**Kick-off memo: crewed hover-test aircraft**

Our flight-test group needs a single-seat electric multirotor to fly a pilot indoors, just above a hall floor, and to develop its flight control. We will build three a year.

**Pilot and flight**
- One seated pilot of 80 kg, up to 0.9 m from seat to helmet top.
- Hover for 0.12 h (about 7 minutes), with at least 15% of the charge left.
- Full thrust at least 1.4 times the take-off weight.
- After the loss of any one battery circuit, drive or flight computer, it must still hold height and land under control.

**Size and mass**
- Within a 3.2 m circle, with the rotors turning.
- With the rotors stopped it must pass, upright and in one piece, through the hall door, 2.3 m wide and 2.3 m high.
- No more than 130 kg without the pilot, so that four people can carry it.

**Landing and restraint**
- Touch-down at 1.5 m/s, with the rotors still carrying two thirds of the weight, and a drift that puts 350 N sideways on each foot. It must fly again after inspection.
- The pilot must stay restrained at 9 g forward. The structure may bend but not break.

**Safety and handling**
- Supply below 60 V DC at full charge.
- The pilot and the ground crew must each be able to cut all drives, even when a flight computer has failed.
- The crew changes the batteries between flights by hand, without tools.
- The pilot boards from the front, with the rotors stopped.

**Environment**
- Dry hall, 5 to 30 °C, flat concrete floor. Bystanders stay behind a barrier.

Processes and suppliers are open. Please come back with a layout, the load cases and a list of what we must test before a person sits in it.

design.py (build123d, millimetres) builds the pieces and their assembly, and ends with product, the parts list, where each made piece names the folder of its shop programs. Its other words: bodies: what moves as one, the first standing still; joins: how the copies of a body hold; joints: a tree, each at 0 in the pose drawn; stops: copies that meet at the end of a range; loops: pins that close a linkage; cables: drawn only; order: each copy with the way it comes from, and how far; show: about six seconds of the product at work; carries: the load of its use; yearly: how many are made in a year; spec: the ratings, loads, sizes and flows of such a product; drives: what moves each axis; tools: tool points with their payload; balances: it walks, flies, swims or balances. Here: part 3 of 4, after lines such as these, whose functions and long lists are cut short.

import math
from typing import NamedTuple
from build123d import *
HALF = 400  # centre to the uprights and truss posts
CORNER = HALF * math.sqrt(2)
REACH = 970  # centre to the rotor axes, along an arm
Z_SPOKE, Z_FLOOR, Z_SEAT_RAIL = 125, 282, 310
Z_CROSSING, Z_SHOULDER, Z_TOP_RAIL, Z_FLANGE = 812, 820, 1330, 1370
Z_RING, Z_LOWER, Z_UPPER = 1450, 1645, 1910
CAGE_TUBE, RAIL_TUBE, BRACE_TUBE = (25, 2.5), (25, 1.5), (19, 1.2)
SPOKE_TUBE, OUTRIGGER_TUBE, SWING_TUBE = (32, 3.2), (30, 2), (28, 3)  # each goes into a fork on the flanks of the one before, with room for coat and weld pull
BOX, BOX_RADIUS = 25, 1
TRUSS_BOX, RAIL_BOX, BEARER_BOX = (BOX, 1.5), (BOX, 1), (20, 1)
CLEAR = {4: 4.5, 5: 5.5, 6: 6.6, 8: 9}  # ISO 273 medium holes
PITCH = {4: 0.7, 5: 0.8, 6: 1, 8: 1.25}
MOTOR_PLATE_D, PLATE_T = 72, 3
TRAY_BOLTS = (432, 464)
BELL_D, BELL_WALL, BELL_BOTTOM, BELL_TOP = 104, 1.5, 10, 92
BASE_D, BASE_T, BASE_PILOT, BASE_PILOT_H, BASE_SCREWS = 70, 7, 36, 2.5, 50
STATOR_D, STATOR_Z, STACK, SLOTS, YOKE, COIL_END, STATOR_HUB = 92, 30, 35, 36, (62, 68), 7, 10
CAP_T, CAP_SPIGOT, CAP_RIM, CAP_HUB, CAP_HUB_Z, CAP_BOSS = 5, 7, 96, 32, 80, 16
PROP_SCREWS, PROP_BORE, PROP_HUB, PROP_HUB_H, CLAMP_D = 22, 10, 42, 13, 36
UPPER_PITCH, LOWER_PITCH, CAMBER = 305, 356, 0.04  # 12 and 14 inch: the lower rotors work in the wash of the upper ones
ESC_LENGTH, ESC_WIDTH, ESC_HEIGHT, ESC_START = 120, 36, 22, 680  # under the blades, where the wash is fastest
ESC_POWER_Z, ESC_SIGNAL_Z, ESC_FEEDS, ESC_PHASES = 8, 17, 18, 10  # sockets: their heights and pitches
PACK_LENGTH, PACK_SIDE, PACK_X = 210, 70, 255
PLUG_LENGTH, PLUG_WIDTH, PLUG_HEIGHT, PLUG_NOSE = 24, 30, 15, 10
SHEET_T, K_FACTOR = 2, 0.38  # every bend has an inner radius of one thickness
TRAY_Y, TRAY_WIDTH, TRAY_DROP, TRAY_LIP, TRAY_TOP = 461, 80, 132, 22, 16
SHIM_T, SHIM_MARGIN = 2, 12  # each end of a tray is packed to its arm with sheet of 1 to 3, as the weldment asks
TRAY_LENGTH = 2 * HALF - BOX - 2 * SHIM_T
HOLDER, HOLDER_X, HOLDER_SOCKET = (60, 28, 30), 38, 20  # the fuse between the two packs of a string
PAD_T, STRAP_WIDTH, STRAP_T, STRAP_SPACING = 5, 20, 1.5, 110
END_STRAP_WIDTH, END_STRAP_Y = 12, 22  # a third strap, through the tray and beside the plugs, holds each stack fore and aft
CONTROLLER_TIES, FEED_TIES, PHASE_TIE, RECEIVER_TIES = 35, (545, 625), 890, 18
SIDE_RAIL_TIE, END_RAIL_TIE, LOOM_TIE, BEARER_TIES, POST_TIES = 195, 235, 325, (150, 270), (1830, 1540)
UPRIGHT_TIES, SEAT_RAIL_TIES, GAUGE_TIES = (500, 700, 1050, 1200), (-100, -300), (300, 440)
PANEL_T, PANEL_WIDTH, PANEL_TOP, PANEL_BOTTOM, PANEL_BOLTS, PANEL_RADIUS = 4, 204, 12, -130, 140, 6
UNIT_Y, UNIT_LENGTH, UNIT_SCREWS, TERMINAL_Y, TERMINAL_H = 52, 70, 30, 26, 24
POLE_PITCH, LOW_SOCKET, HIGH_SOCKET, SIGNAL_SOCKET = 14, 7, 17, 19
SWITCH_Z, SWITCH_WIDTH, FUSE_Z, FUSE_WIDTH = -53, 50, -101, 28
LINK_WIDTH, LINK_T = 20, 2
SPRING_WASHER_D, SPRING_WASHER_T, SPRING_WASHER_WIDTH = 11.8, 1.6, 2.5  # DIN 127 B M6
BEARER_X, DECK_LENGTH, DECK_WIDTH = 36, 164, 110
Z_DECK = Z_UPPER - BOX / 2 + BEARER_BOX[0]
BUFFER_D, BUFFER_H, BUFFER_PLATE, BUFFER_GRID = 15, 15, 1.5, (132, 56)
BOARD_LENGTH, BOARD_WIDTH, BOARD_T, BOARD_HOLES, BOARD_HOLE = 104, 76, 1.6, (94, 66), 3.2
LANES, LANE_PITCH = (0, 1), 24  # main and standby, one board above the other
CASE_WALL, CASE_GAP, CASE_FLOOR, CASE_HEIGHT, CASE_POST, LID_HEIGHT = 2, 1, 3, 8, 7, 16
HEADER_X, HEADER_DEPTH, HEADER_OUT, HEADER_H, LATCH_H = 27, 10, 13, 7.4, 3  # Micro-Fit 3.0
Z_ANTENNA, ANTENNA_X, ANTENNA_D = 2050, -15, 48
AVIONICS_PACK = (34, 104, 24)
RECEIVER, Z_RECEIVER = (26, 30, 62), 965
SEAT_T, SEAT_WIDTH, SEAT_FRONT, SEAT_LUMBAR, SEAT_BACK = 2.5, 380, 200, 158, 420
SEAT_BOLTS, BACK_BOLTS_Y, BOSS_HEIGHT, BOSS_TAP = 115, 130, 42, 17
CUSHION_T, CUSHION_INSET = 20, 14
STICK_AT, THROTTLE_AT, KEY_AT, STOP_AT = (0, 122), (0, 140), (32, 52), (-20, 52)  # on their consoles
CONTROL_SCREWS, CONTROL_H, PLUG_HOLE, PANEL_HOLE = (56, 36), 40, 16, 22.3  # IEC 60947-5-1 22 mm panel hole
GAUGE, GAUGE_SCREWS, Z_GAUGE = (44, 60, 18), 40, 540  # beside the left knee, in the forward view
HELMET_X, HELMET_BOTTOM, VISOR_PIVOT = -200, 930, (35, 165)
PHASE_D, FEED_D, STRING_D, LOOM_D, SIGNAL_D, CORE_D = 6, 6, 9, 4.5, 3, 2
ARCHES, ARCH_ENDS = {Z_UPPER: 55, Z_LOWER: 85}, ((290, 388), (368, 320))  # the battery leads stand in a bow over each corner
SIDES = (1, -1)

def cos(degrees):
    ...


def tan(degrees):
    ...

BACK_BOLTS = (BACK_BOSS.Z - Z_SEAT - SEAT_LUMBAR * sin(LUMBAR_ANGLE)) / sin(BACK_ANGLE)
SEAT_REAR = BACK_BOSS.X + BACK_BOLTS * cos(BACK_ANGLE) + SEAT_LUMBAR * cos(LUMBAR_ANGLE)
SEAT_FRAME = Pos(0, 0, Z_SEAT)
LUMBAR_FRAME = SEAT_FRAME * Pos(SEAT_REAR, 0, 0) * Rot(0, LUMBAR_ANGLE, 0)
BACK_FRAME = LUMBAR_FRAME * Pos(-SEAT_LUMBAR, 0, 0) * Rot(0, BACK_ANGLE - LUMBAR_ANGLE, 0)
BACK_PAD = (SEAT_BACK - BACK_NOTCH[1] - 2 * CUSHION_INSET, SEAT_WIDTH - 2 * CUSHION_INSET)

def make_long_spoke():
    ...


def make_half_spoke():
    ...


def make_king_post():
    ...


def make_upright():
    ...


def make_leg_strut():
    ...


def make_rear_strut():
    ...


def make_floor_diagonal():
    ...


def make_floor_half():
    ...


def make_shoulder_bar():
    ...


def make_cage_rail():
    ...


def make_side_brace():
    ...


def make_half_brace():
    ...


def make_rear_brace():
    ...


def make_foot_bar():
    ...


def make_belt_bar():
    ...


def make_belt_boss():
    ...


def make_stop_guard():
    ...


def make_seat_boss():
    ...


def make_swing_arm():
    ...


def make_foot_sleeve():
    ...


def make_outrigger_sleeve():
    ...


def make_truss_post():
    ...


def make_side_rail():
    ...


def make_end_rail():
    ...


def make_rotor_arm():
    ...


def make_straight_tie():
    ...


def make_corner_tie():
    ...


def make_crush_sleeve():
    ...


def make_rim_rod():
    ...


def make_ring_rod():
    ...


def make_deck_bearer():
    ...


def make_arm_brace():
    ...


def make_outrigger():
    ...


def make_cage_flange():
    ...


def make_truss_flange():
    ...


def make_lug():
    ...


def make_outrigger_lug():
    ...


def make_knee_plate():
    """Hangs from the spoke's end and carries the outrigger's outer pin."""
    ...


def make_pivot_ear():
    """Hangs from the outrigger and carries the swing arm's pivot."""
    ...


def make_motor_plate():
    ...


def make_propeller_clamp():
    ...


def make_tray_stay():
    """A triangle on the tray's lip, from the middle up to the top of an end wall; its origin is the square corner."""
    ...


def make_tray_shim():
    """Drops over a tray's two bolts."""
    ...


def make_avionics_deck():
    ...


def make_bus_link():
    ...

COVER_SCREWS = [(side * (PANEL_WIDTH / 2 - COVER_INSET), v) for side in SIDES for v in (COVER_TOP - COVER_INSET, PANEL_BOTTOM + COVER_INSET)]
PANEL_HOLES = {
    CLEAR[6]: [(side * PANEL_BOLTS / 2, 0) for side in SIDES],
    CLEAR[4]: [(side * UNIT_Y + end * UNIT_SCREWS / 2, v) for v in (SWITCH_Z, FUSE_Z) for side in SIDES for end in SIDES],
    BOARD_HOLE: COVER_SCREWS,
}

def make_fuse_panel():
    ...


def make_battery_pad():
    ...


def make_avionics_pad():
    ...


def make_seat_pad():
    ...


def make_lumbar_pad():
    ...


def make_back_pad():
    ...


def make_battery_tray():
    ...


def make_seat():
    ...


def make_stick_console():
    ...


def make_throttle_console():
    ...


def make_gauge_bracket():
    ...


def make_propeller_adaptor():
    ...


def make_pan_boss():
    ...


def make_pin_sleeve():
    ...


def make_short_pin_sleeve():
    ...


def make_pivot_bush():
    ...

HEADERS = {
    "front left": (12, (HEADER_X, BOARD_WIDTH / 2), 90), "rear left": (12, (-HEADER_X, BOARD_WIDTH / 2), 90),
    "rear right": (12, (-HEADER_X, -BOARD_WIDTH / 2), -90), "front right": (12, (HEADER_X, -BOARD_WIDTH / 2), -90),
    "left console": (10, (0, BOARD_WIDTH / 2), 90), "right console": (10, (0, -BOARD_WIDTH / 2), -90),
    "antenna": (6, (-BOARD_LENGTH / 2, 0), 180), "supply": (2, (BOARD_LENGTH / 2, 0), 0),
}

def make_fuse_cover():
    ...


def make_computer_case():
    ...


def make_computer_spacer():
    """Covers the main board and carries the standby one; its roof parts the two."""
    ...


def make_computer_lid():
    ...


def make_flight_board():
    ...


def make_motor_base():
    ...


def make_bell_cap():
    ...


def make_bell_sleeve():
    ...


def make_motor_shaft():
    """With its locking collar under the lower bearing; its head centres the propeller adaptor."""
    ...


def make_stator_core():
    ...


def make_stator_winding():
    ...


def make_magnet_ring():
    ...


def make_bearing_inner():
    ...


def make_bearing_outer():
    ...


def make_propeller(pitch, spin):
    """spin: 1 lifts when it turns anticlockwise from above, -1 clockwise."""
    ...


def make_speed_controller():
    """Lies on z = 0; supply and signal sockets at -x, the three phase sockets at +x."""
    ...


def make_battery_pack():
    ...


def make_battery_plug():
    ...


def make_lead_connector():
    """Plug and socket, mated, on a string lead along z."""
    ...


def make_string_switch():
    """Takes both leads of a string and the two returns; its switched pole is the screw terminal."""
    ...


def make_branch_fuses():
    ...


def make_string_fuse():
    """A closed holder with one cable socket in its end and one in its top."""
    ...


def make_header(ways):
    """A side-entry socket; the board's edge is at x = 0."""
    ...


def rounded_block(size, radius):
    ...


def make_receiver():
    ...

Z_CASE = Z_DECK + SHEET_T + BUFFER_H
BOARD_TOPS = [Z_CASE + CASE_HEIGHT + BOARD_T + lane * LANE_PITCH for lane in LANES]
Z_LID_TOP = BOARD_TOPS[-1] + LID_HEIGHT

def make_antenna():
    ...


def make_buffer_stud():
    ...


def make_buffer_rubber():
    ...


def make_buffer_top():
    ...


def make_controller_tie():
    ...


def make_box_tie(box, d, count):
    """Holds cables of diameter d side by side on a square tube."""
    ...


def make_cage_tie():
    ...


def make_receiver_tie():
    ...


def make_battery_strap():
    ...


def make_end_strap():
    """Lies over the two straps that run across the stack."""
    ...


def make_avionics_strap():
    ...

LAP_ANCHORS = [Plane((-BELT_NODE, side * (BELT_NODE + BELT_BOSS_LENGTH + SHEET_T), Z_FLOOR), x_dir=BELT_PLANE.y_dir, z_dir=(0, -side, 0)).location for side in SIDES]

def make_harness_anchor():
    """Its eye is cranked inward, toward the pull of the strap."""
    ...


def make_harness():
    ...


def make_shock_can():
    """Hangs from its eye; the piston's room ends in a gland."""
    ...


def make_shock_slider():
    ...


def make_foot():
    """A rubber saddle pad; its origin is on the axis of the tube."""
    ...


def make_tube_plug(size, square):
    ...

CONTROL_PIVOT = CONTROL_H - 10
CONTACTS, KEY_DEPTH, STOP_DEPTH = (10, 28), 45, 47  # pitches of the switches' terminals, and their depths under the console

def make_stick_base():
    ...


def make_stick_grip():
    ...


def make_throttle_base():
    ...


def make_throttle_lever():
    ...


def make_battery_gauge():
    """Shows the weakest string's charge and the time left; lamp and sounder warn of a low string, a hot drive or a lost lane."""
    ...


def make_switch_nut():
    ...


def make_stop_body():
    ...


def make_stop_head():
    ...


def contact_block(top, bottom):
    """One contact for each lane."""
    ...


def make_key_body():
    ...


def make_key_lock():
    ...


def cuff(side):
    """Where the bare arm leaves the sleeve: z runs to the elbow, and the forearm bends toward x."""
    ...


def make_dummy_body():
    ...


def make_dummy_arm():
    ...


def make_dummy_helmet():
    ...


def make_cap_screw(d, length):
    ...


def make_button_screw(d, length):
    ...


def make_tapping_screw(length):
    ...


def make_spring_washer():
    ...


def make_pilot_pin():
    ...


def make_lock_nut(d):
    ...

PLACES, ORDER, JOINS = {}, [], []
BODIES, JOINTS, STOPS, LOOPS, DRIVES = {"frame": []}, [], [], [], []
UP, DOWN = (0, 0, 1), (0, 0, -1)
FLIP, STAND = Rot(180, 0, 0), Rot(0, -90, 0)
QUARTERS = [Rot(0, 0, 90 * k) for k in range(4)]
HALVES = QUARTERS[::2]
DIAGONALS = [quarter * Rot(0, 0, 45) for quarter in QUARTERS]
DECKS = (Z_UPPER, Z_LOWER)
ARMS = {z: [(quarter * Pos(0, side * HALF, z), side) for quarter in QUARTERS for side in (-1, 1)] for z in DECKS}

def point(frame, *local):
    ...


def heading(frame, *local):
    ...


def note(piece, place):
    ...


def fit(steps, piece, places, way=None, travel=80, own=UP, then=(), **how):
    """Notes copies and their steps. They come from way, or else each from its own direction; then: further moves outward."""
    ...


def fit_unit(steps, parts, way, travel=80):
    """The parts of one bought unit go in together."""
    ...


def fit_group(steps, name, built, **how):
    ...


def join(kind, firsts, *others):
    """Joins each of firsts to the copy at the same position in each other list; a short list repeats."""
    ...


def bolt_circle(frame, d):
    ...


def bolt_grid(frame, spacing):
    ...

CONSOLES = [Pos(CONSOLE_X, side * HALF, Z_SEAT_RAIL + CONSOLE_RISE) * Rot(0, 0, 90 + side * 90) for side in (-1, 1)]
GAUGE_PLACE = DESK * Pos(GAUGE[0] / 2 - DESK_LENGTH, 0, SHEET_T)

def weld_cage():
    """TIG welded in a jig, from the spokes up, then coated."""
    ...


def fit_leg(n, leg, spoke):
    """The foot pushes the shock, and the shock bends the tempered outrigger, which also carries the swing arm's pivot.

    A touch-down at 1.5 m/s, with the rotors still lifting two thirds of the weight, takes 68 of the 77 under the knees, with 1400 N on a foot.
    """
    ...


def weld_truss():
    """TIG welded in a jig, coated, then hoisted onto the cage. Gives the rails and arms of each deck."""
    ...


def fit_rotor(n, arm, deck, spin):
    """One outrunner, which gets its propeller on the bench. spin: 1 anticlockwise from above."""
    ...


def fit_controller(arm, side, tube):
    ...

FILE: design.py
def fit_power_box(n, box):
    steps = []
    fit(steps, "Fuse panel", [box])
    for piece, v in (("String switch", SWITCH_Z), ("Branch fuses", FUSE_Z)):
        fit(steps, piece, [box * Pos(0, v, PANEL_T) * half * Pos(UNIT_Y, 0, 0) for half in HALVES])
    fit(steps, "Screw M4x10", [box * Pos(*spot) * FLIP for spot in PANEL_HOLES[CLEAR[4]]])
    fit(steps, "Bus link", [box * Pos(side * TERMINAL_Y, (SWITCH_Z + FUSE_Z) / 2, PANEL_T + TERMINAL_H) for side in SIDES])
    terminals = [box * Pos(side * TERMINAL_Y, v, PANEL_T + TERMINAL_H + LINK_T) for side in SIDES for v in (SWITCH_Z, FUSE_Z)]
    fit(steps, "Spring washer", terminals)
    fit(steps, "Screw M6x12", [terminal * Pos(0, 0, SPRING_WASHER_T) for terminal in terminals])
    fit(steps, "Fuse cover", [box * Pos(0, 0, PANEL_T)])
    fit(steps, "Cover screw", [box * Pos(*spot) * FLIP for spot in COVER_SCREWS])
    fit_group(ORDER, f"power box {n}", steps, path=[heading(box, 0, 0, 20), (0, 0, -110)])
    fit(ORDER, "Panel bolt", [box * Pos(*spot, PANEL_T) for spot in PANEL_HOLES[CLEAR[6]]], travel=200)
    fit(ORDER, "Lock nut M6", [box * Pos(*spot, -BOX) * FLIP for spot in PANEL_HOLES[CLEAR[6]]], travel=20)


TRAYS = [half * Pos(0, -TRAY_Y, z - TRAY_DROP) for z in DECKS for half in HALVES]


def fit_tray(n, tray):
    steps = []
    pan = fit(steps, "Battery tray", [tray])
    join("weld", fit(steps, "Tray stay", [tray * half * Pos(TRAY_LENGTH / 2, -TRAY_WIDTH / 2, TRAY_LIP / 2) * Rot(90, 0, 0) for half in HALVES]), pan)
    join("glue", fit(steps, "Battery pad", [tray * half * Pos(PACK_X, 0, SHEET_T) for half in HALVES], UP, 160), pan)
    holders = [tray * half * Pos(HOLDER_X, 0, 0) for half in HALVES]
    fit(steps, "String fuse", [at * Pos(0, 0, SHEET_T) for at in holders], UP, 160)
    fit(steps, "Screw M4x10", [at * Pos(end * UNIT_SCREWS / 2, 0, 0) * FLIP for at in holders for end in SIDES])
    fit_group(ORDER, f"tray {n}", steps, **{"from": UP if tray.position.Z > Z_LOWER else DOWN, "travel": 130})
    shims = [tray * Pos(side * (TRAY_LENGTH + SHIM_T) / 2 - SHIM_T / 2, TRAY_Y - sum(TRAY_BOLTS) / 2, TRAY_DROP) * Plane.YZ.location for side in SIDES]
    fit(ORDER, "Tray shim", shims, UP, 40, then=[heading(tray, 0, -250, 0)])
    bolts = [tray * Pos(0, TRAY_Y - y, TRAY_DROP) * Rot(0, 90 * side, 0) for side in SIDES for y in TRAY_BOLTS]
    fit(ORDER, "Tray bolt", [at * Pos(0, 0, HALF + BOX / 2) for at in bolts], travel=45)
    fit(ORDER, "Lock nut M6", [at * Pos(0, 0, TRAY_LENGTH / 2 - SHEET_T) * FLIP for at in bolts], travel=40, then=[(0, 0, 60), heading(tray, 0, -250, 0)])


def fit_batteries(tray):
    """Two strings on a tray, each of two packs in series."""
    for half in HALVES:
        stack = tray * half * Pos(PACK_X, 0, 0)
        levels = [stack * Pos(0, 0, SHEET_T + PAD_T + (k + 0.5) * PACK_SIDE) for k in range(2)]
        packs = [fit(ORDER, "Battery pack", [level], UP, 160 - k * PACK_SIDE, then=[heading(tray, 0, -250, 0)])[0] for k, level in enumerate(levels)]
        straps = fit(ORDER, "Battery strap", [stack * Pos(end * STRAP_SPACING / 2, 0, 0) for end in SIDES], in_place="tied")
        join("tie", straps, packs[:1], packs[1:], [f"Battery tray-{TRAYS.index(tray) + 1}"])
        join("tie", fit(ORDER, "End strap", [stack * Pos(0, END_STRAP_Y, 0) * Rot(0, 0, 90)], in_place="threaded"), packs[:1], packs[1:])
        join("press", fit(ORDER, "Battery plug", [level * Pos(-PACK_LENGTH / 2, 0, 0) for level in levels], own=(-1, 0, 0), travel=30, then=[(0, 0, 130), heading(tray, 0, -250, 0)]), packs)


def fit_flight_computer():
    for mount in bolt_grid(Pos(0, 0, Z_DECK + SHEET_T), BUFFER_GRID):
        fit_unit(ORDER, dict.fromkeys(("Buffer stud", "Buffer rubber", "Buffer top"), mount), UP)
    fit(ORDER, "Lock nut M4", bolt_grid(Pos(0, 0, Z_DECK) * FLIP, BUFFER_GRID), travel=30)
    under_the_bearer = [(200, 0, 0), (0, 0, 300)]
    join("glue", fit(ORDER, "Avionics pad", [Pos(0, 0, Z_DECK - PAD_T)], DOWN, 30, then=under_the_bearer), ["Avionics deck-1"])
    packs = [fit(ORDER, "Avionics battery", [Pos(0, 0, Z_DECK - PAD_T - (lane + 1) * AVIONICS_PACK[2])], DOWN, 30, then=under_the_bearer) for lane in LANES]
    join("tie", fit(ORDER, "Avionics strap", [Pos(0, 0, Z_DECK) * Rot(0, 0, 90)], in_place="threaded"), *packs, ["Avionics deck-1"])

    def fit_board(lane):
        built = []
        board = fit(built, "Flight board", [Pos(0, 0, BOARD_TOPS[lane] - BOARD_T)])
        for ways, mouth, facing in HEADERS.values():
            join("solder", fit(built, f"Header {ways} way", [Pos(*mouth, BOARD_TOPS[lane]) * Rot(0, 0, facing)]), board)
        fit_group(steps, f"board {lane + 1}", built, **{"from": UP, "travel": 40})

    steps, lid = [], []
    fit(steps, "Computer case", [Pos(0, 0, Z_CASE)])
    fit_board(0)
    fit(steps, "Computer spacer", [Pos(0, 0, BOARD_TOPS[0])])
    fit(steps, "Case screw", bolt_grid(Pos(0, 0, Z_CASE) * FLIP, BOARD_HOLES))
    fit_board(1)
    fit(lid, "Computer lid", [Pos(0, 0, BOARD_TOPS[1])])
    fit(lid, "Antenna", [Pos(ANTENNA_X, 0, Z_LID_TOP)])
    fit(lid, "Screw M4x10", [Pos(ANTENNA_X, 0, Z_LID_TOP - CASE_FLOOR) * FLIP])
    fit_group(steps, "lid", lid, **{"from": UP, "travel": 40})
    fit(steps, "Lid screw", bolt_grid(Pos(0, 0, Z_LID_TOP), BOARD_HOLES))
    fit_group(ORDER, "flight computer", steps, **{"from": UP, "travel": 40})
    fit(ORDER, "Lock nut M4", bolt_grid(Pos(0, 0, Z_CASE + CASE_FLOOR), BUFFER_GRID))


def fit_cockpit():
    fit(ORDER, "Harness anchor", LAP_ANCHORS, own=DOWN, travel=30, then=[(0, 0, 150), (900, 0, 0)])
    fit(ORDER, "Seat screw", [anchor * FLIP for anchor in LAP_ANCHORS], travel=30)
    fit(ORDER, "Seat", [SEAT_FRAME], path=[(15, 0, 15), (900, 0, 0)])
    fit(ORDER, "Seat screw", bolt_grid(SEAT_FRAME * Pos(0, 0, SEAT_T), (2 * SEAT_BOLTS, 2 * SEAT_BOLTS)) + [BACK_FRAME * Pos(-BACK_BOLTS, side * BACK_BOLTS_Y, SEAT_T) for side in SIDES], travel=30)
    for piece, frame, x in (("Lumbar pad", LUMBAR_FRAME, -SEAT_LUMBAR / 2), ("Seat pad", SEAT_FRAME, (SEAT_FRONT + SEAT_REAR) / 2), ("Back pad", BACK_FRAME, -CUSHION_INSET - BACK_PAD[0] / 2)):
        join("glue", fit(ORDER, piece, [frame * Pos(x, 0, SEAT_T)], path=[heading(frame, 0, 0, 30), (900, 0, 0)]), ["Seat-1"])
    stick, throttle, key, stop = CONSOLES[0] * Pos(*STICK_AT), *(CONSOLES[1] * Pos(*at) for at in (THROTTLE_AT, KEY_AT, STOP_AT))
    for base, handle, at in (("Stick base", "Stick grip", stick), ("Throttle base", "Throttle lever", throttle)):
        fit_unit(ORDER, {base: at, handle: at * Pos(0, 0, CONTROL_PIVOT)}, UP)
        fit(ORDER, "Screw M4x10", bolt_grid(at * Pos(0, 0, -SHEET_T) * FLIP, CONTROL_SCREWS), travel=30)
    for switch, moving, at in (("Key switch", "lock", key), ("Stop button", "head", stop)):
        fit_unit(ORDER, {f"{switch} body": at, f"{switch} {moving}": at}, UP)
        fit(ORDER, f"{switch} nut", [at], DOWN)
        fit(ORDER, f"{switch} contacts", [at], DOWN)
    fit(ORDER, "Battery gauge", [GAUGE_PLACE])
    fit(ORDER, "Screw M4x10", [GAUGE_PLACE * Pos(0, side * GAUGE_SCREWS / 2, -SHEET_T) * FLIP for side in SIDES], travel=30)
    BODIES.update({"stick": ["Stick grip-1"], "throttle": ["Throttle lever-1"], "key": ["Key switch lock-1"], "stop": ["Stop button head-1"]})
    JOINTS.extend([
        {"name": "stick", "type": "ball", "on": "frame", "moves": "stick", "at": point(stick, 0, 0, CONTROL_PIVOT), "axis": UP, "range": dict.fromkeys(("tilt", "lean", "turn"), [-15, 15]), "holds_by": ["Stick base-1", "Stick grip-1"]},
        {"name": "throttle", "type": "hinge", "on": "frame", "moves": "throttle", "at": point(throttle, 0, 0, CONTROL_PIVOT), "axis": (0, 1, 0), "range": [-25, 25], "holds_by": ["Throttle base-1", "Throttle lever-1"]},
        {"name": "key", "type": "hinge", "on": "frame", "moves": "key", "at": tuple(key.position), "axis": UP, "range": [0, 90]},
        {"name": "stop", "type": "slide", "on": "frame", "moves": "stop", "at": tuple(stop.position), "axis": DOWN, "range": [0, 5]},
    ])
    for side, upright in ((-1, "Upright-3"), (1, "Upright-2")):  # two in series, so that the crew can still cut the drives when one is dead
        receiver = fit(ORDER, "Receiver", [Pos(-HALF - (CAGE_TUBE[0] + RECEIVER[0]) / 2, side * HALF, Z_RECEIVER)], (-1, 0, 0))
        join("tie", fit(ORDER, "Receiver tie", [Pos(-HALF, side * HALF, Z_RECEIVER + end * RECEIVER_TIES) * STAND for end in SIDES], in_place="tied"), receiver, [upright])


def tie_looms():
    def tie(piece, tube, places):
        join("tie", fit(ORDER, piece, places, in_place="tied"), [tube])

    for z in DECKS:
        for quarter, rail, at in zip(QUARTERS, DECK_RAILS[z], 2 * (SIDE_RAIL_TIE, END_RAIL_TIE)):
            tie("Rail tie", rail, [quarter * Pos(end * at, -HALF, z) for end in SIDES])
    for n, fore in enumerate(SIDES, 1):
        tie("Bearer tie", f"Deck bearer-{n}", [Pos(fore * BEARER_X, side * y, Z_DECK - BEARER_BOX[0] / 2) * Rot(0, 0, 90) for side in SIDES for y in BEARER_TIES])
    for side, front, rear, rail in ((1, 1, 2, 2), (-1, 4, 3, 1)):
        tie("Wire tie", DECK_RAILS[Z_UPPER][1 + side], [Pos(end * LOOM_TIE, side * HALF, Z_UPPER) * FLIP for end in SIDES])
        tie("Wire tie", f"Truss post-{front}", [Pos(HALF, side * HALF, POST_TIES[0]) * STAND])
        tie("Wire tie", f"Truss post-{rear}", [Pos(-HALF, side * HALF, z) * Rot(0, 0, 180) * STAND for z in POST_TIES])
        tie("Cage tie", f"Upright-{rear}", [Pos(-HALF, side * HALF, z) * Rot(0, 0, 180 - side * 45) * STAND for z in UPRIGHT_TIES])
        tie("Cage tie", f"Cage rail-{rail}", [Pos(x, side * HALF, Z_SEAT_RAIL) * Rot(side * 90, 0, 0) for x in SEAT_RAIL_TIES])
    tie("Cage tie", "Cage rail-2", [Pos(GAUGE_TIES[0], HALF, Z_SEAT_RAIL) * Rot(90, 0, 0)])
    tie("Cage tie", "Upright-1", [DIAGONALS[0] * Pos(CORNER, 0, GAUGE_TIES[1]) * STAND])


def join_leads():
    (x0, y0), (x1, y1) = ARCH_ENDS
    middles = [
        Plane((fore * ((x0 + x1) / 2 + track), side * ((y0 + y1) / 2 + track), Z_LOWER + ARCHES[Z_LOWER]), z_dir=(fore * (x1 - x0), side * (y1 - y0), 0)).location
        for fore in SIDES for side in SIDES for track in (-STRING_D / 2, STRING_D / 2)
    ]
    fit(ORDER, "Lead connector", middles, UP, 30)


def seat_occupant():
    parts = [note("Dummy body", Location()), *(note("Dummy arm", cuff(side).location) for side in SIDES), note("Dummy helmet", Pos(HELMET_X, 0, HELMET_BOTTOM))]
    ORDER.append({"put": parts, "path": [(0, 0, 95), (1200, 0, 0)]})
    join("rests", parts[:1], ["Seat pad-1"], ["Foot bar-1"])
    fit(ORDER, "Harness", [Location()], in_place="threaded")


weld_cage()
for number, (diagonal, spoke_name) in enumerate(zip(DIAGONALS, ("Long spoke-1", "Half spoke-1", "Long spoke-1", "Half spoke-2")), 1):
    fit_leg(number, diagonal, spoke_name)
DECK_RAILS, DECK_ARMS = weld_truss()
for number, place in enumerate(TRAYS, 1):
    fit_tray(number, place)
for number, place in enumerate([half * Pos(HALF + BOX / 2, 0, z) * Plane.YZ.location for z in DECKS for half in HALVES], 1):
    fit_power_box(number, place)
for deck_z, deck_name, first, hand in ((Z_UPPER, "Upper", 0, 1), (Z_LOWER, "Lower", 8, -1)):
    for number, (place, outer_side) in enumerate(ARMS[deck_z], 1):
        fit_rotor(first + number, place, deck_name, hand * outer_side)
        fit_controller(place, outer_side, DECK_ARMS[deck_z][number - 1])
fit_flight_computer()
fit_cockpit()
tie_looms()
join_leads()
for place in TRAYS:
    fit_batteries(place)
seat_occupant()


# ---------------------------------------------------------------- cables


def cable(d, colour, *corners):
    """A cable from corner to corner, each bend rounded to 3.5 diameters."""
    spots = [Vector(corner) for corner in corners]
    ways = [(b - a).normalized() for a, b in zip(spots, spots[1:])]
    through = [(spots[0], ways[0])]
    for spot, before, after in zip(spots[1:], ways, ways[1:]):
        back = 3.5 * d * tan(before.get_angle(after) / 2)
        through += [(spot - before * back, before), (spot + after * back, after)]
    through.append((spots[-1], ways[-1]))
    return {"d": d, "finish": f"{colour} rubber", "through": [["frame", tuple(spot), tuple(way)] for spot, way in through]}


def phase_wires(arm, side):
    """From the controller's three sockets over the top of the arm, under the bell and up to the winding."""
    start, top, y = ESC_START + ESC_LENGTH, (BOX + PHASE_D) / 2, side * (BOX / 2 + ESC_POWER_Z)
    for k, colour in zip((-1, 0, 1), ("black", "dark red", "black")):
        z, lane = -ESC_PHASES * k, side * k * PHASE_D
        corners = [(start, y, z), (start + 11 + 2 * k, y, z), (start + 38 + 14 * k, y, top + 4), (start + 70 + 8 * k, lane, top),
                   (REACH - 38, lane, top), (REACH - 38, lane, BOX / 2 + PLATE_T + STATOR_Z - COIL_END - 1)]
        yield cable(PHASE_D, colour, *[point(arm, *corner) for corner in corners])


POST_FACE = HALF - (BOX + LOOM_D) / 2
BREAKOUT = (POST_FACE, HALF - LOOM_D, POST_TIES[0] - 25)  # the cores of both corner looms leave their sleeves here, and each branch has both lanes; drawn as cables that meet


def to_post(header_x, lane, track):
    """A loom's way to the front left post: along the bearer and under the side rail, track beside their middles."""
    mouth, header, bearer, under = BOARD_WIDTH / 2 + HEADER_OUT, BOARD_TOPS[lane] + HEADER_H / 2, Z_DECK + LOOM_D / 2, Z_UPPER - (BOX + LOOM_D) / 2
    abreast = [(BEARER_X, 300, bearer), (100, 355, bearer), (225, 365, under), (285, HALF, under)]
    return [(header_x, mouth, header), (header_x, mouth + 20, header), (BEARER_X + track, 120 + 15 * lane, bearer), *[(x + track, y - track, z) for x, y, z in abreast],
            (POST_FACE, HALF - track, under), (POST_FACE, HALF - track, BREAKOUT[2])]

def corner_cables(fore, side):
    """All that serves one corner of the truss, laid out for the front left one."""

    def lay(d, colour, deck, *corners):
        return cable(d, colour, *[(fore * x, side * y, deck + z) for x, y, z in corners])

    def bow(deck, track):
        """A string lead from the top of the side rail to the top of the end rail."""
        top, apex = (BOX + STRING_D) / 2, ARCHES[deck]
        middle = [(SIDE_RAIL_TIE - 25, HALF, top), (SIDE_RAIL_TIE + 25, HALF, top), *[(x, y, apex) for x, y in ARCH_ENDS], (HALF, END_RAIL_TIE + 25, top), (HALF, END_RAIL_TIE - 25, top)]
        return [(x + track, y + track, z) for x, y, z in middle]

    def to_controller(d, z, socket_out, socket_z, along_x):
        """Along the outer side of an arm, through its ties, to a socket."""
        out, socket = HALF + (BOX + d) / 2, HALF + BOX / 2 + socket_out
        corners = [(out, FEED_TIES[0] - 15, z), (out, FEED_TIES[1] + 15, z), (socket, ESC_START - 12, socket_z), (socket, ESC_START, socket_z)]
        return [(y, x, z) for x, y, z in corners] if along_x else corners

    plug, socket, panel = PACK_X - PACK_LENGTH / 2 - PLUG_LENGTH, UNIT_Y + UNIT_LENGTH / 2, HALF + BOX / 2 + PANEL_T
    floor, pole, back, front = SHEET_T - TRAY_DROP, POLE_PITCH / 2, panel + LOW_SOCKET, panel + HIGH_SOCKET
    low, near, far = floor + PAD_T + PACK_SIDE / 2, TRAY_Y - pole, TRAY_Y + pole
    high, holder_end, holder_top = low + PACK_SIDE, HOLDER_X + HOLDER[0] / 2, HOLDER_X + HOLDER[0] / 4
    feed, signal = HALF + BOX / 2 + ESC_POWER_Z, HALF + (BOX + SIGNAL_D) / 2
    for deck in DECKS:
        yield lay(STRING_D, "dark red", deck, (plug, far, low), (plug - 15, far, low), (holder_end + 15, TRAY_Y, floor + HOLDER_SOCKET), (holder_end, TRAY_Y, floor + HOLDER_SOCKET))
        yield lay(STRING_D, "black", deck, (plug, far, high), (holder_top, far, high), (holder_top, TRAY_Y, floor + HOLDER[2] + 15), (holder_top, TRAY_Y, floor + HOLDER[2]))
        yield lay(STRING_D, "black", deck, (plug, near, low), (75, near, low), (75, 418, 52), *bow(deck, -STRING_D / 2), (back, 155, 17), (back, 115, SWITCH_Z + pole), (back, socket, SWITCH_Z + pole))
        yield lay(STRING_D, "dark red", deck, (plug, near, high), (92, near, high), (92, 432, 52), *bow(deck, STRING_D / 2), (back, 182, 17), (back, 135, SWITCH_Z - pole), (back, socket, SWITCH_Z - pole))
        for k, colour, unit_z in ((1, "black", SWITCH_Z), (-1, "dark red", FUSE_Z)):
            top, bottom, z, riser = unit_z + pole, unit_z - pole, k * (FEED_D + SIGNAL_D) / 2, 461 - 6 * k
            yield lay(FEED_D, colour, deck, (front, socket, top), (front, 405 + 15 * k, top), (feed, 475 - 5 * k, z), (feed, 500, z), *to_controller(FEED_D, z, ESC_POWER_Z, k * ESC_FEEDS / 2, False))
            yield lay(FEED_D, colour, deck, (front, socket, bottom), (front, 200, bottom), (riser, 290, bottom), (riser, feed, bottom), (riser, feed, z), (495, feed, z), *to_controller(FEED_D, z, ESC_POWER_Z, k * ESC_FEEDS / 2, True))
        x, y, z = BREAKOUT[0], BREAKOUT[1], BREAKOUT[2] - deck
        level, inboard = z - 20, y - 25
        trunk = [(x, y, z), (x, y, level), (x, inboard, level)]
        yield lay(SIGNAL_D, "grey", deck, *trunk, (442, inboard, level), (442, signal, level), (442, signal, 0), *to_controller(SIGNAL_D, 0, ESC_SIGNAL_Z, 0, True))
        yield lay(SIGNAL_D, "grey", deck, *trunk, (signal + 4, inboard, level), (signal + 4, 440, level), (signal, 485, level / 2), (signal, 485, 0), *to_controller(SIGNAL_D, 0, ESC_SIGNAL_Z, 0, False))
        yield lay(SIGNAL_D, "grey", deck, *trunk, (back, inboard, level), (back, 330, level), (back, 330, SWITCH_Z - SIGNAL_SOCKET), (back, socket, SWITCH_Z - SIGNAL_SOCKET))
    for lane in LANES:
        yield lay(LOOM_D, "black", 0, *to_post(HEADER_X, lane, (lane + 0.5) * LOOM_D))


def cockpit_cables(lane):
    """Each lane has its own looms to the two consoles, and its own leads to gauge, receivers, antenna and pack."""
    header, beside, under_console = BOARD_TOPS[lane] + HEADER_H / 2, (lane - 0.5) * LOOM_D, 262
    hug, clear, rail = HALF - (CAGE_TUBE[0] + LOOM_D + 0.2) / 2 * cos(45), HALF - 20, HALF - (CAGE_TUBE[0] + LOOM_D) / 2
    junction = (40, 375, under_console + beside)

    def in_corner(reach, *heights):
        return [(reach - beside * cos(45), reach + beside * cos(45), z) for z in heights]

    def on_post(*heights):
        return [(POST_FACE, HALF + LOOM_D + beside, z) for z in heights]

    def on_rail(*places):
        return [(x, rail, Z_SEAT_RAIL + beside) for x in places]

    def descent(side):
        """From the board to a rear post, down post and upright, and forward along the seat rail."""
        corners = [*to_post(0, lane, -LOOM_D - beside), *on_post(Z_LOWER + 100), *in_corner(clear, Z_LOWER + 25, Z_LOWER - 25), *on_post(POST_TIES[1] + 20, POST_TIES[1] - 20),
                   *in_corner(clear, Z_RING + 15), *in_corner(HALF - 40, Z_FLANGE + 25, Z_FLANGE - 20), *in_corner(clear, Z_TOP_RAIL - 30, 1240), *in_corner(hug, 1215, 1030),
                   *in_corner(clear, 995, 790), *in_corner(hug, 730, 470), *in_corner(HALF - 25, Z_SEAT_RAIL + beside), *on_rail(330, 60)]
        return [(-x, side * y, z) for x, y, z in corners] + [(junction[0], side * junction[1], junction[2])]

    def terminal(console, at, x, y, depth):
        end = point(console, at[0] + x, at[1] + y, -depth)
        return [(end[0], end[1], junction[2]), end]

    yield cable(LOOM_D, "white", *descent(-1), *terminal(CONSOLES[0], STICK_AT, -beside, 0, 6))
    yield cable(LOOM_D, "white", *descent(1), *terminal(CONSOLES[1], THROTTLE_AT, beside, 0, 6))
    x, y, z = in_corner(hug, 1140)[0]
    for side in SIDES:
        inboard = side * (HALF - 22 - beside)
        yield cable(SIGNAL_D, "white", (-x, side * y, z), (-x, inboard, 1110), (-425 + beside, inboard, 1070), (-425 + beside, side * HALF, 1025), (-425 + beside, side * HALF, Z_RECEIVER + RECEIVER[2] / 2))
    for at, depth in ((KEY_AT, KEY_DEPTH), (STOP_AT, STOP_DEPTH)):
        for end, colour in zip(SIDES, ("dark red", "black")):
            yield cable(CORE_D, colour, junction, *terminal(CONSOLES[1], at, (lane - 0.5) * CONTACTS[0], end * CONTACTS[1] / 2, depth))
    yield cable(SIGNAL_D, "white", junction, (230, *junction[1:]), *on_rail(GAUGE_TIES[0] - 25, GAUGE_TIES[0] + 30), *in_corner(HALF - 25, Z_SEAT_RAIL + beside), *in_corner(clear, 380),
                *in_corner(hug, GAUGE_TIES[1] - 20), point(GAUGE_PLACE, 0, beside, -32), point(GAUGE_PLACE, 0, beside, -6))
    end, mast = BOARD_LENGTH / 2 + HEADER_OUT, ANTENNA_X - 8
    riser, over_lid, pack = end + 24 - 10 * lane, Z_LID_TOP + 14, Z_DECK - PAD_T - (lane + 0.5) * AVIONICS_PACK[2]
    yield cable(SIGNAL_D, "black", (-end, 0, header), (-riser, 0, header), (-riser, beside, over_lid), (mast, beside, over_lid), (mast, beside, Z_ANTENNA - 12))
    for k, colour in zip(SIDES, ("dark red", "black")):
        drop, round_pack = DECK_LENGTH / 2 + 8 + 8 * lane, AVIONICS_PACK[1] / 2 + 20 + 1.5 * k
        yield cable(CORE_D, colour, (end, 0, header + 1.5 * k), (drop + 1.5 * k, 0, header + 1.5 * k), (drop + 1.5 * k, round_pack, pack - 10), (-1.5 * k, round_pack, pack - 10 + 3 * (1 - lane)), (-1.5 * k, AVIONICS_PACK[1] / 2, pack - 10 + 3 * (1 - lane)))


def placed(part, piece):
    return [place * part for place in PLACES[piece]]


if __name__ == "__main__":
    assembly = Compound(children=[
        *placed(make_long_spoke(), "Long spoke"),  # Long spoke
        *placed(make_half_spoke(), "Half spoke"),  # Half spoke
        *placed(make_foot_bar(), "Foot bar"),  # Foot bar
        *placed(make_king_post(), "King post"),  # King post
        *placed(make_upright(), "Upright"),  # Upright
        *placed(make_leg_strut(), "Leg strut"),  # Leg strut
        *placed(make_rear_strut(), "Rear strut"),  # Rear strut
        *placed(make_lug(), "Lug"),  # Lug
        *placed(make_knee_plate(), "Knee plate"),  # Knee plate
        *placed(make_floor_diagonal(), "Floor diagonal"),  # Floor diagonal
        *placed(make_floor_half(), "Floor half"),  # Floor half
        *placed(make_pan_boss(), "Pan boss"),  # Pan boss
        *placed(make_seat_boss(), "Seat boss"),  # Seat boss
        *placed(make_belt_bar(), "Belt bar"),  # Belt bar
        *placed(make_belt_boss(), "Belt boss"),  # Belt boss
        *placed(make_cage_rail(), "Cage rail"),  # Cage rail
        *placed(make_half_brace(), "Half brace"),  # Half brace
        *placed(make_side_brace(), "Side brace"),  # Side brace
        *placed(make_rear_brace(), "Rear brace"),  # Rear brace
        *placed(make_shoulder_bar(), "Shoulder bar"),  # Shoulder bar
        *placed(make_stop_guard(), "Stop guard"),  # Stop guard
        *placed(make_swing_arm(), "Swing arm"),  # Swing arm
        *placed(make_foot_sleeve(), "Foot sleeve"),  # Foot sleeve
        *placed(make_outrigger(), "Outrigger"),  # Outrigger
        *placed(make_outrigger_lug(), "Outrigger lug"),  # Outrigger lug
        *placed(make_outrigger_sleeve(), "Outrigger sleeve"),  # Outrigger sleeve
        *placed(make_pivot_ear(), "Pivot ear"),  # Pivot ear
        *placed(make_truss_post(), "Truss post"),  # Truss post
        *placed(make_straight_tie(), "Straight tie"),  # Straight tie
        *placed(make_corner_tie(), "Corner tie"),  # Corner tie
        *placed(make_side_rail(), "Side rail"),  # Side rail
        *placed(make_end_rail(), "End rail"),  # End rail
        *placed(make_rotor_arm(), "Rotor arm"),  # Rotor arm
        *placed(make_motor_plate(), "Motor plate"),  # Motor plate
        *placed(make_arm_brace(), "Arm brace"),  # Arm brace
        *placed(make_crush_sleeve(), "Crush sleeve"),  # Crush sleeve
        *placed(make_rim_rod(), "Rim rod"),  # Rim rod
        *placed(make_ring_rod(), "Ring rod"),  # Ring rod
        *placed(make_deck_bearer(), "Deck bearer"),  # Deck bearer
        *placed(make_avionics_deck(), "Avionics deck"),  # Avionics deck
        *placed(make_cage_flange(), "Cage flange"),  # Cage flange
        *placed(make_truss_flange(), "Truss flange"),  # Truss flange
        *placed(make_stick_console(), "Stick console"),  # Stick console
        *placed(make_throttle_console(), "Throttle console"),  # Throttle console
        *placed(make_gauge_bracket(), "Gauge bracket"),  # Gauge bracket
        *placed(make_battery_tray(), "Battery tray"),  # Battery tray
        *placed(make_tray_stay(), "Tray stay"),  # Tray stay
        *placed(make_tray_shim(), "Tray shim"),  # Tray shim
        *placed(make_seat(), "Seat"),  # Seat
        *placed(make_propeller_adaptor(), "Propeller adaptor"),  # Propeller adaptor
        *placed(make_propeller_clamp(), "Propeller clamp"),  # Propeller clamp
        *placed(make_pin_sleeve(), "Pin sleeve"),  # Pin sleeve
        *placed(make_short_pin_sleeve(), "Short pin sleeve"),  # Short pin sleeve
        *placed(make_pivot_bush(), "Pivot bush"),  # Pivot bush
        *placed(make_bus_link(), "Bus link"),  # Bus link
        *placed(make_fuse_panel(), "Fuse panel"),  # Fuse panel
        *placed(make_fuse_cover(), "Fuse cover"),  # Fuse cover
        *placed(make_computer_case(), "Computer case"),  # Computer case
        *placed(make_computer_spacer(), "Computer spacer"),  # Computer spacer
        *placed(make_computer_lid(), "Computer lid"),  # Computer lid
        *placed(make_flight_board(), "Flight board"),  # Flight board
        *placed(make_battery_pad(), "Battery pad"),  # Battery pad
        *placed(make_avionics_pad(), "Avionics pad"),  # Avionics pad
        *placed(make_seat_pad(), "Seat pad"),  # Seat pad
        *placed(make_lumbar_pad(), "Lumbar pad"),  # Lumbar pad
        *placed(make_back_pad(), "Back pad"),  # Back pad
        *placed(make_motor_base(), "Motor base"),  # Motor base
        *placed(make_bell_cap(), "Bell cap"),  # Bell cap
        *placed(make_bell_sleeve(), "Bell sleeve"),  # Bell sleeve
        *placed(make_bell_cap(), "Purple bell cap"),  # Purple bell cap
        *placed(make_bell_sleeve(), "Purple bell sleeve"),  # Purple bell sleeve
        *placed(make_motor_shaft(), "Motor shaft"),  # Motor shaft
        *placed(make_stator_core(), "Stator core"),  # Stator core
        *placed(make_stator_winding(), "Stator winding"),  # Stator winding
        *placed(make_magnet_ring(), "Magnet ring"),  # Magnet ring
        *placed(make_bearing_inner(), "Bearing inner ring"),  # Bearing inner ring
        *placed(make_bearing_outer(), "Bearing outer ring"),  # Bearing outer ring
        *placed(make_propeller(UPPER_PITCH, 1), "Upper propeller CCW"),  # Upper propeller CCW
        *placed(make_propeller(UPPER_PITCH, -1), "Upper propeller CW"),  # Upper propeller CW
        *placed(make_propeller(LOWER_PITCH, 1), "Lower propeller CCW"),  # Lower propeller CCW
        *placed(make_propeller(LOWER_PITCH, -1), "Lower propeller CW"),  # Lower propeller CW
        *placed(make_speed_controller(), "Speed controller"),  # Speed controller
        *placed(make_battery_pack(), "Battery pack"),  # Battery pack
        *placed(make_battery_plug(), "Battery plug"),  # Battery plug
        *placed(make_lead_connector(), "Lead connector"),  # Lead connector
        *placed(make_string_switch(), "String switch"),  # String switch
        *placed(make_string_fuse(), "String fuse"),  # String fuse
        *placed(make_branch_fuses(), "Branch fuses"),  # Branch fuses
        *placed(rounded_block(AVIONICS_PACK, 3), "Avionics battery"),  # Avionics battery
        *placed(make_header(12), "Header 12 way"),  # Header 12 way
        *placed(make_header(10), "Header 10 way"),  # Header 10 way
        *placed(make_header(6), "Header 6 way"),  # Header 6 way
        *placed(make_header(2), "Header 2 way"),  # Header 2 way
        *placed(make_antenna(), "Antenna"),  # Antenna
        *placed(make_receiver(), "Receiver"),  # Receiver
        *placed(make_buffer_stud(), "Buffer stud"),  # Buffer stud
        *placed(make_buffer_rubber(), "Buffer rubber"),  # Buffer rubber
        *placed(make_buffer_top(), "Buffer top"),  # Buffer top
        *placed(make_shock_can(), "Shock can"),  # Shock can
        *placed(make_shock_slider(), "Shock slider"),  # Shock slider
        *placed(make_foot(), "Foot"),  # Foot
        *placed(make_stick_base(), "Stick base"),  # Stick base
        *placed(make_stick_grip(), "Stick grip"),  # Stick grip
        *placed(make_throttle_base(), "Throttle base"),  # Throttle base
        *placed(make_throttle_lever(), "Throttle lever"),  # Throttle lever
        *placed(make_battery_gauge(), "Battery gauge"),  # Battery gauge
        *placed(make_key_body(), "Key switch body"),  # Key switch body
        *placed(make_key_lock(), "Key switch lock"),  # Key switch lock
        *placed(make_switch_nut(), "Key switch nut"),  # Key switch nut
        *placed(contact_block(-16, -KEY_DEPTH), "Key switch contacts"),  # Key switch contacts
        *placed(make_stop_body(), "Stop button body"),  # Stop button body
        *placed(make_stop_head(), "Stop button head"),  # Stop button head
        *placed(make_switch_nut(), "Stop button nut"),  # Stop button nut
        *placed(contact_block(-13, -STOP_DEPTH), "Stop button contacts"),  # Stop button contacts
        *placed(make_harness(), "Harness"),  # Harness
        *placed(make_harness_anchor(), "Harness anchor"),  # Harness anchor
        *placed(make_battery_strap(), "Battery strap"),  # Battery strap
        *placed(make_end_strap(), "End strap"),  # End strap
        *placed(make_avionics_strap(), "Avionics strap"),  # Avionics strap
        *placed(make_controller_tie(), "Controller tie"),  # Controller tie
        *placed(make_box_tie(BOX, PHASE_D, 3), "Wire tie"),  # Wire tie
        *placed(make_box_tie(BEARER_BOX[0], LOOM_D, 4), "Bearer tie"),  # Bearer tie
        *placed(make_box_tie(BOX, STRING_D, 2), "Rail tie"),  # Rail tie
        *placed(make_cage_tie(), "Cage tie"),  # Cage tie
        *placed(make_receiver_tie(), "Receiver tie"),  # Receiver tie
        *placed(make_tube_plug(SPOKE_TUBE, False), "Leg plug"),  # Leg plug
        *placed(make_tube_plug(OUTRIGGER_TUBE, False), "Outrigger plug"),  # Outrigger plug
        *placed(make_tube_plug(SWING_TUBE, False), "Swing arm plug"),  # Swing arm plug
        *placed(make_tube_plug(TRUSS_BOX, True), "Truss plug"),  # Truss plug
        *placed(make_cap_screw(8, 55), "Leg bolt"),  # Leg bolt
        *placed(make_cap_screw(8, 20), "Flange bolt"),  # Flange bolt
        *placed(make_cap_screw(4, 60), "Propeller screw"),  # Propeller screw
        *placed(make_cap_screw(4, 10), "Motor screw"),  # Motor screw
        *placed(make_button_screw(8, 16), "Seat screw"),  # Seat screw
        *placed(make_button_screw(6, 40), "Panel bolt"),  # Panel bolt
        *placed(make_button_screw(6, 40), "Tray bolt"),  # Tray bolt
        *placed(make_button_screw(6, 12), "Screw M6x12"),  # Screw M6x12
        *placed(make_button_screw(4, 10), "Screw M4x10"),  # Screw M4x10
        *placed(make_tapping_screw(13), "Cover screw"),  # Cover screw
        *placed(make_tapping_screw(25), "Lid screw"),  # Lid screw
        *placed(make_tapping_screw(19), "Case screw"),  # Case screw
        *placed(make_pilot_pin(), "Pilot pin"),  # Pilot pin
        *placed(make_spring_washer(), "Spring washer"),  # Spring washer
        *placed(make_lock_nut(8), "Lock nut M8"),  # Lock nut M8
        *placed(make_lock_nut(6), "Lock nut M6"),  # Lock nut M6
        *placed(make_lock_nut(4), "Lock nut M4"),  # Lock nut M4
        *placed(make_dummy_body(), "Dummy body"),  # Dummy body
        *placed(make_dummy_arm(), "Dummy arm"),  # Dummy arm
        *placed(make_dummy_helmet(), "Dummy helmet"),  # Dummy helmet
    ])


def unit(name, material, finish, grams, **more):
    return {"bought": name, "material": material, "finish": finish, "grams": grams, **more}


def tapped(d, mouth, depth):
    return {"male": False, "d": d, "pitch": PITCH[d], "from": mouth, "to": (*mouth[:2], mouth[2] + depth)}


def panel_thread(male, end):
    return {"male": male, "d": 22, "pitch": 1.5, "from": (0, 0, -SHEET_T), "to": (0, 0, end)}


def spun(turns):
    return {drive["joint"]: 360 * turns for drive in DRIVES}


def legs(angle):
    return {f"leg {n}": angle for n in range(1, 5)}


ALLOY, SHEET, STEEL = "aluminium 6061-T6", "aluminium 5052-H32", "alloy steel 42CrMo4"
WHITE, BLACK, ANODISED, PURPLE = "white paint", "black paint", "black anodised", "#4b1445 anodised"
MOTOR = "brushless outrunner motor 9235, 36 slots, 42 poles, 160 KV, 50 V, 4 kW, 6 kW peak, with winding thermistor"
SHOCK = "gas spring shock absorber with eyes, oil damped, stroke 50, length 190, 500 N extended, rising to 1300 N, damping 1600 N s/m"
BUFFER = "silicone gel instrument mount 15 x 15 M4, two studs 10 mm, 1.5 N/mm, 0.4 N/mm in shear"  # the computer rides at 22 and 12 Hz, far under the rotors' 70
STICK = "three-axis Hall joystick, spring centred, two separate channels, 3.3 V"
THROTTLE = "Hall throttle lever with friction brake, two separate channels, 3.3 V"
KEY_SWITCH = "arming key switch for a 22 mm panel hole, 24 V 3 A, 2 NO"
STOP_BUTTON = "emergency stop button 22 mm, 40 mm head, twist release, 2 NC"
HARNESS = "four-point harness, 45 mm webbing, wrap-round shoulder straps, with turn buckle"
DUMMY = "seated ballast dummy 80 kg with helmet"
CABLE_TIE = unit("nylon cable tie, 4.8 wide, drawn tight and trimmed", "pa66", "black plastic", 1, flexible=True)
UNIT_THREADS = [tapped(6, (TERMINAL_Y - UNIT_Y, 0, TERMINAL_H), -11), *(tapped(4, (end * UNIT_SCREWS / 2, 0, 0), 8) for end in SIDES)]
CONTROL_THREADS = [tapped(4, (a * CONTROL_SCREWS[0] / 2, b * CONTROL_SCREWS[1] / 2, 0), 10) for a in SIDES for b in SIDES]
BASE_THREADS = [tapped(4, tuple(spot.position), BASE_T) for spot in bolt_circle(Location(), BASE_SCREWS)]
CAP_THREADS = [tapped(4, tuple(spot.position), CAP_HUB_Z - BELL_TOP) for spot in bolt_circle(Pos(0, 0, BELL_TOP), PROP_SCREWS)]

product = {
    "name": "Crewed 16-rotor multirotor",
    "yearly": 3,
    "pieces": {
        "Long spoke": {"folder": "long_spoke", "material": ALLOY, "finish": WHITE},
        "Half spoke": {"folder": "half_spoke", "material": ALLOY, "finish": WHITE},
        "Foot bar": {"folder": "foot_bar", "material": ALLOY, "finish": WHITE},
        "King post": {"folder": "king_post", "material": ALLOY, "finish": WHITE},
        "Upright": {"folder": "upright", "material": ALLOY, "finish": WHITE},
        "Leg strut": {"folder": "leg_strut", "material": ALLOY, "finish": WHITE},
        "Rear strut": {"folder": "rear_strut", "material": ALLOY, "finish": WHITE},
        "Lug": {"folder": "lug", "material": ALLOY, "finish": WHITE},
        "Knee plate": {"folder": "knee_plate", "material": ALLOY, "finish": WHITE},
        "Floor diagonal": {"folder": "floor_diagonal", "material": ALLOY, "finish": WHITE},
        "Floor half": {"folder": "floor_half", "material": ALLOY, "finish": WHITE},
        "Pan boss": {"folder": "pan_boss", "material": ALLOY, "finish": WHITE},
        "Seat boss": {"folder": "seat_boss", "material": ALLOY, "finish": WHITE},
        "Belt bar": {"folder": "belt_bar", "material": ALLOY, "finish": WHITE},
        "Belt boss": {"folder": "belt_boss", "material": ALLOY, "finish": WHITE},
        "Cage rail": {"folder": "cage_rail", "material": ALLOY, "finish": WHITE},
        "Half brace": {"folder": "half_brace", "material": ALLOY, "finish": WHITE},
        "Side brace": {"folder": "side_brace", "material": ALLOY, "finish": WHITE},
        "Rear brace": {"folder": "rear_brace", "material": ALLOY, "finish": WHITE},
        "Shoulder bar": {"folder": "shoulder_bar", "material": ALLOY, "finish": WHITE},
        "Stop guard": {"folder": "stop_guard", "material": ALLOY, "finish": WHITE},
        "Swing arm": {"folder": "swing_arm", "material": ALLOY, "finish": WHITE},
        "Foot sleeve": {"folder": "foot_sleeve", "material": ALLOY, "finish": WHITE},
        "Outrigger": {"folder": "outrigger", "material": STEEL, "finish": WHITE},
        "Outrigger lug": {"folder": "outrigger_lug", "material": STEEL, "finish": WHITE},
        "Outrigger sleeve": {"folder": "outrigger_sleeve", "material": STEEL, "finish": WHITE},
        "Pivot ear": {"folder": "pivot_ear", "material": STEEL, "finish": WHITE},
        "Truss post": {"folder": "truss_post", "material": ALLOY, "finish": BLACK},
        "Straight tie": {"folder": "straight_tie", "material": ALLOY, "finish": BLACK},
        "Corner tie": {"folder": "corner_tie", "material": ALLOY, "finish": BLACK},
        "Side rail": {"folder": "side_rail", "material": ALLOY, "finish": BLACK},
        "End rail": {"folder": "end_rail", "material": ALLOY, "finish": BLACK},
        "Rotor arm": {"folder": "rotor_arm", "material": ALLOY, "finish": BLACK},
        "Motor plate": {"folder": "motor_plate", "material": ALLOY, "finish": BLACK},
        "Arm brace": {"folder": "arm_brace", "material": ALLOY, "finish": BLACK},
        "Crush sleeve": {"folder": "crush_sleeve", "material": ALLOY, "finish": BLACK},
        "Rim rod": {"folder": "rim_rod", "material": ALLOY, "finish": BLACK},
        "Ring rod": {"folder": "ring_rod", "material": ALLOY, "finish": BLACK},
        "Deck bearer": {"folder": "deck_bearer", "material": ALLOY, "finish": BLACK},
        "Avionics deck": {"folder": "avionics_deck", "material": ALLOY, "finish": BLACK},
        "Cage flange": {"folder": "flange", "material": ALLOY, "finish": WHITE},
        "Truss flange": {"folder": "truss_flange", "material": ALLOY, "finish": BLACK},
        "Stick console": {"folder": "stick_console", "material": SHEET, "finish": WHITE},
        "Throttle console": {"folder": "throttle_console", "material": SHEET, "finish": WHITE},
        "Gauge bracket": {"folder": "gauge_bracket", "material": SHEET, "finish": WHITE},
        "Battery tray": {"folder": "battery_tray", "material": SHEET, "finish": WHITE},
        "Tray stay": {"folder": "tray_stay", "material": SHEET, "finish": WHITE},
        "Tray shim": {"folder": "tray_shim", "material": SHEET, "finish": "aluminium"},
        "Seat": {"folder": "seat", "material": SHEET, "finish": BLACK},
        "Propeller adaptor": {"folder": "propeller_adaptor", "material": ALLOY, "finish": ANODISED},
        "Propeller clamp": {"folder": "propeller_clamp", "material": ALLOY, "finish": ANODISED},
        "Pin sleeve": {"folder": "pin_sleeve", "material": "stainless steel 303", "finish": "stainless steel"},
        "Short pin sleeve": {"folder": "short_pin_sleeve", "material": "stainless steel 303", "finish": "stainless steel"},
        "Pivot bush": {"folder": "pivot_bush", "material": "phosphor bronze", "finish": "bronze"},
        "Bus link": {"folder": "bus_link", "material": "copper", "finish": "copper"},
        "Fuse panel": {"folder": "fuse_panel", "material": "phenolic laminate", "finish": "#4a2c20 plastic"},
        "Fuse cover": {"folder": "fuse_cover", "material": "PA12", "finish": "grey plastic"},
        "Computer case": {"folder": "computer_case", "material": "PA12", "finish": "black plastic"},
        "Computer spacer": {"folder": "computer_spacer", "material": "PA12", "finish": "black plastic"},
        "Computer lid": {"folder": "computer_lid", "material": "PA12", "finish": "black plastic"},
        "Flight board": {"folder": "flight_board", "material": "FR4", "finish": "green"},
        "Battery pad": {"folder": "battery_pad", "material": "foam", "finish": "black foam"},
        "Avionics pad": {"folder": "avionics_pad", "material": "foam", "finish": "black foam"},
        "Seat pad": {"folder": "seat_pad", "material": "foam", "finish": "black foam"},
        "Lumbar pad": {"folder": "lumbar_pad", "material": "foam", "finish": "black foam"},
        "Back pad": {"folder": "back_pad", "material": "foam", "finish": "black foam"},
        "Motor base": unit(MOTOR, "aluminium", ANODISED, 135, threads=BASE_THREADS),
        "Bell cap": unit(MOTOR, "aluminium", ANODISED, 100, threads=CAP_THREADS),
        "Bell sleeve": unit(MOTOR, "aluminium", ANODISED, 105),
        "Purple bell cap": unit(MOTOR, "aluminium", PURPLE, 100, threads=CAP_THREADS),
        "Purple bell sleeve": unit(MOTOR, "aluminium", PURPLE, 105),
        "Motor shaft": unit(MOTOR, "stainless steel", "stainless steel", 85),
        "Stator core": unit(MOTOR, "silicon steel on an aluminium hub", "grey steel", 530),
        "Stator winding": unit(MOTOR, "copper", "copper", 260),
        "Magnet ring": unit(MOTOR, "steel and neodymium magnets", "nickel", 290),
        "Bearing inner ring": unit(MOTOR, "bearing steel", "steel", 7),
        "Bearing outer ring": unit(MOTOR, "bearing steel", "steel", 15),
        "Upper propeller CCW": unit("carbon propeller 29 x 12 inch, anticlockwise", "carbon fibre and epoxy", "#55555a plastic", 110),
        "Upper propeller CW": unit("carbon propeller 29 x 12 inch, clockwise", "carbon fibre and epoxy", "#55555a plastic", 110),
        "Lower propeller CCW": unit("carbon propeller 29 x 14 inch, anticlockwise", "carbon fibre and epoxy", "#55555a plastic", 110),
        "Lower propeller CW": unit("carbon propeller 29 x 14 inch, clockwise", "carbon fibre and epoxy", "#55555a plastic", 110),
        "Speed controller": unit("sensorless brushless speed controller 60 V 120 A, 160 A peak, with heat sink and two opto-isolated DShot inputs with telemetry", "aluminium", "#4a2428 anodised", 150),
        "Battery pack": unit("lithium polymer battery pack 6S 22.2 V 16 Ah 15 C, 30 C for 10 s, with protection board and thermistor", "pouch cells in a shrink sleeve", "#1f2488 plastic", 1930),
        "Battery plug": unit("keyed anti-spark battery plug, 2 poles, 180 A, 300 A peak", "pa6", "dark red plastic", 22),
        "Lead connector": unit("bullet connector 8 mm, plug and socket in sleeves, 180 A, 300 A peak", "pa6", "#d09a3c plastic", 18),
        "String switch": unit("solid-state battery switch 60 V 250 A, two diode-coupled enable inputs 5 to 15 V, with precharge, and two isolated sets of current and voltage outputs of 2.5 V full scale", "aluminium", "aluminium", 160, threads=UNIT_THREADS),
        "String fuse": unit("fuse holder with fuse 58 V 250 A", "pbt", "black plastic", 70, threads=[tapped(4, (end * UNIT_SCREWS / 2, 0, 0), 10) for end in SIDES]),
        "Branch fuses": unit("fuse block with two fuses 58 V 125 A", "pbt", "black plastic", 60, threads=UNIT_THREADS),
        "Avionics battery": unit("lithium polymer battery pack 3S 11.1 V 2.2 Ah, with protection board and thermistor", "pouch cells in a shrink sleeve", "black plastic", 175),
        "Header 12 way": unit("connector Molex Micro-Fit 3.0, 12 ways, side entry, 5 A, with latching plug", "pa66", "black plastic", 4),
        "Header 10 way": unit("connector Molex Micro-Fit 3.0, 10 ways, side entry, 5 A, with latching plug", "pa66", "black plastic", 3.5),
        "Header 6 way": unit("connector Molex Micro-Fit 3.0, 6 ways, side entry, 5 A, with latching plug", "pa66", "black plastic", 2.3),
        "Header 2 way": unit("connector Molex Micro-Fit 3.0, 2 ways, side entry, 5 A, with latching plug", "pa66", "black plastic", 1.1),
        "Antenna": unit("satellite receiver and compass on a mast, two ports, 5 V 0.3 W", "abs", "grey plastic", 35, threads=[tapped(4, (0, 0, 0), 9)]),
        "Receiver": unit("radio receiver for the remote cut-off, 5 V 0.5 W, with two relay contacts NC and its own hand transmitter", "abs", "black plastic", 45),
        "Buffer stud": unit(BUFFER, "zinc steel", "zinc steel", 2.9, threads=[{**tapped(4, (0, 0, 0), -10), "male": True}]),
        "Buffer rubber": unit(BUFFER, "silicone rubber gel", "black", 2.1, flexible=True),
        "Buffer top": unit(BUFFER, "zinc steel", "zinc steel", 2.9, threads=[{**tapped(4, (0, 0, BUFFER_H), 10), "male": True}]),
        "Shock can": unit(SHOCK, "aluminium", ANODISED, 190),
        "Shock slider": unit(SHOCK, "aluminium", "#2c2c2e anodised", 110),
        "Foot": unit("rubber saddle foot 96 x 56 for 28 mm tube, M8, with steel washer moulded in", "rubber", "black rubber", 230),
        "Stick base": unit(STICK, "pa6", "black plastic", 140, threads=CONTROL_THREADS),
        "Stick grip": unit(STICK, "pa6", "black plastic", 70),
        "Throttle base": unit(THROTTLE, "pa6", "black plastic", 140, threads=CONTROL_THREADS),
        "Throttle lever": unit(THROTTLE, "pa6", "black plastic", 50),
        "Battery gauge": unit("battery gauge with display, warning lamp and sounder 100 dB, two serial inputs, 5 V 0.5 W", "abs", "black plastic", 45, threads=[tapped(4, (0, side * GAUGE_SCREWS / 2, 0), 10) for side in SIDES]),
        "Key switch body": unit(KEY_SWITCH, "pa6", "black plastic", 12, threads=[panel_thread(True, -16)]),
        "Key switch lock": unit(KEY_SWITCH, "zinc alloy", "chrome", 24),
        "Key switch nut": unit(KEY_SWITCH, "pa6", "grey plastic", 2.5, threads=[panel_thread(False, -8)]),
        "Key switch contacts": unit(KEY_SWITCH, "pa6", "grey plastic", 32),
        "Stop button body": unit(STOP_BUTTON, "pa6", "yellow plastic", 14, threads=[panel_thread(True, -13)]),
        "Stop button head": unit(STOP_BUTTON, "pa6", "red plastic", 14),
        "Stop button nut": unit(STOP_BUTTON, "pa6", "grey plastic", 2.5, threads=[panel_thread(False, -8)]),
        "Stop button contacts": unit(STOP_BUTTON, "pa6", "grey plastic", 32),
        "Harness": unit(HARNESS, "polyester fabric", "#202022 fabric", 350, flexible=True),
        "Harness anchor": unit("harness end plate for 45 mm webbing, M8", "zinc steel", "zinc steel", 24),
        "Battery strap": unit("hook-and-loop strap 20 x 550 with buckle", "nylon fabric", "#2c3390 fabric", 12, flexible=True),
        "End strap": unit("cam buckle strap 12 x 800, 1.5 kN", "polyester fabric", "#2c3390 fabric", 20, flexible=True),
        "Avionics strap": unit("hook-and-loop strap 20 x 250 with buckle", "nylon fabric", "black fabric", 5, flexible=True),
        "Controller tie": CABLE_TIE,
        "Wire tie": CABLE_TIE,
        "Bearer tie": CABLE_TIE,
        "Rail tie": CABLE_TIE,
        "Cage tie": {**CABLE_TIE, "finish": "white plastic"},
        "Receiver tie": CABLE_TIE,
        "Leg plug": unit("tube end plug for tube dia. 32 x 3.2", "polyethylene", "white plastic", 4),
        "Outrigger plug": unit("tube end plug for tube dia. 30 x 2", "polyethylene", "white plastic", 4),
        "Swing arm plug": unit("tube end plug for tube dia. 28 x 3", "polyethylene", "white plastic", 3),
        "Truss plug": unit("tube end plug for tube 25 x 25 x 1.5", "polyethylene", "black plastic", 3.5),
        "Leg bolt": {"bought": "ISO4762 M8x55", "finish": "blackened steel"},
        "Flange bolt": {"bought": "ISO4762 M8x20"},
        "Propeller screw": {"bought": "ISO4762 M4x60", "finish": "blackened steel"},
        "Motor screw": {"bought": "ISO4762 M4x10", "finish": "blackened steel"},
        "Seat screw": {"bought": "ISO7380 M8x16"},
        "Panel bolt": {"bought": "ISO7380 M6x40"},
        "Tray bolt": {"bought": "ISO7380 M6x40"},
        "Screw M6x12": {"bought": "ISO7380 M6x12"},
        "Screw M4x10": {"bought": "ISO7380 M4x10"},
        "Cover screw": {"bought": "TAPPING 2.9x13"},
        "Lid screw": {"bought": "TAPPING 2.9x25"},
        "Case screw": {"bought": "TAPPING 2.9x19"},
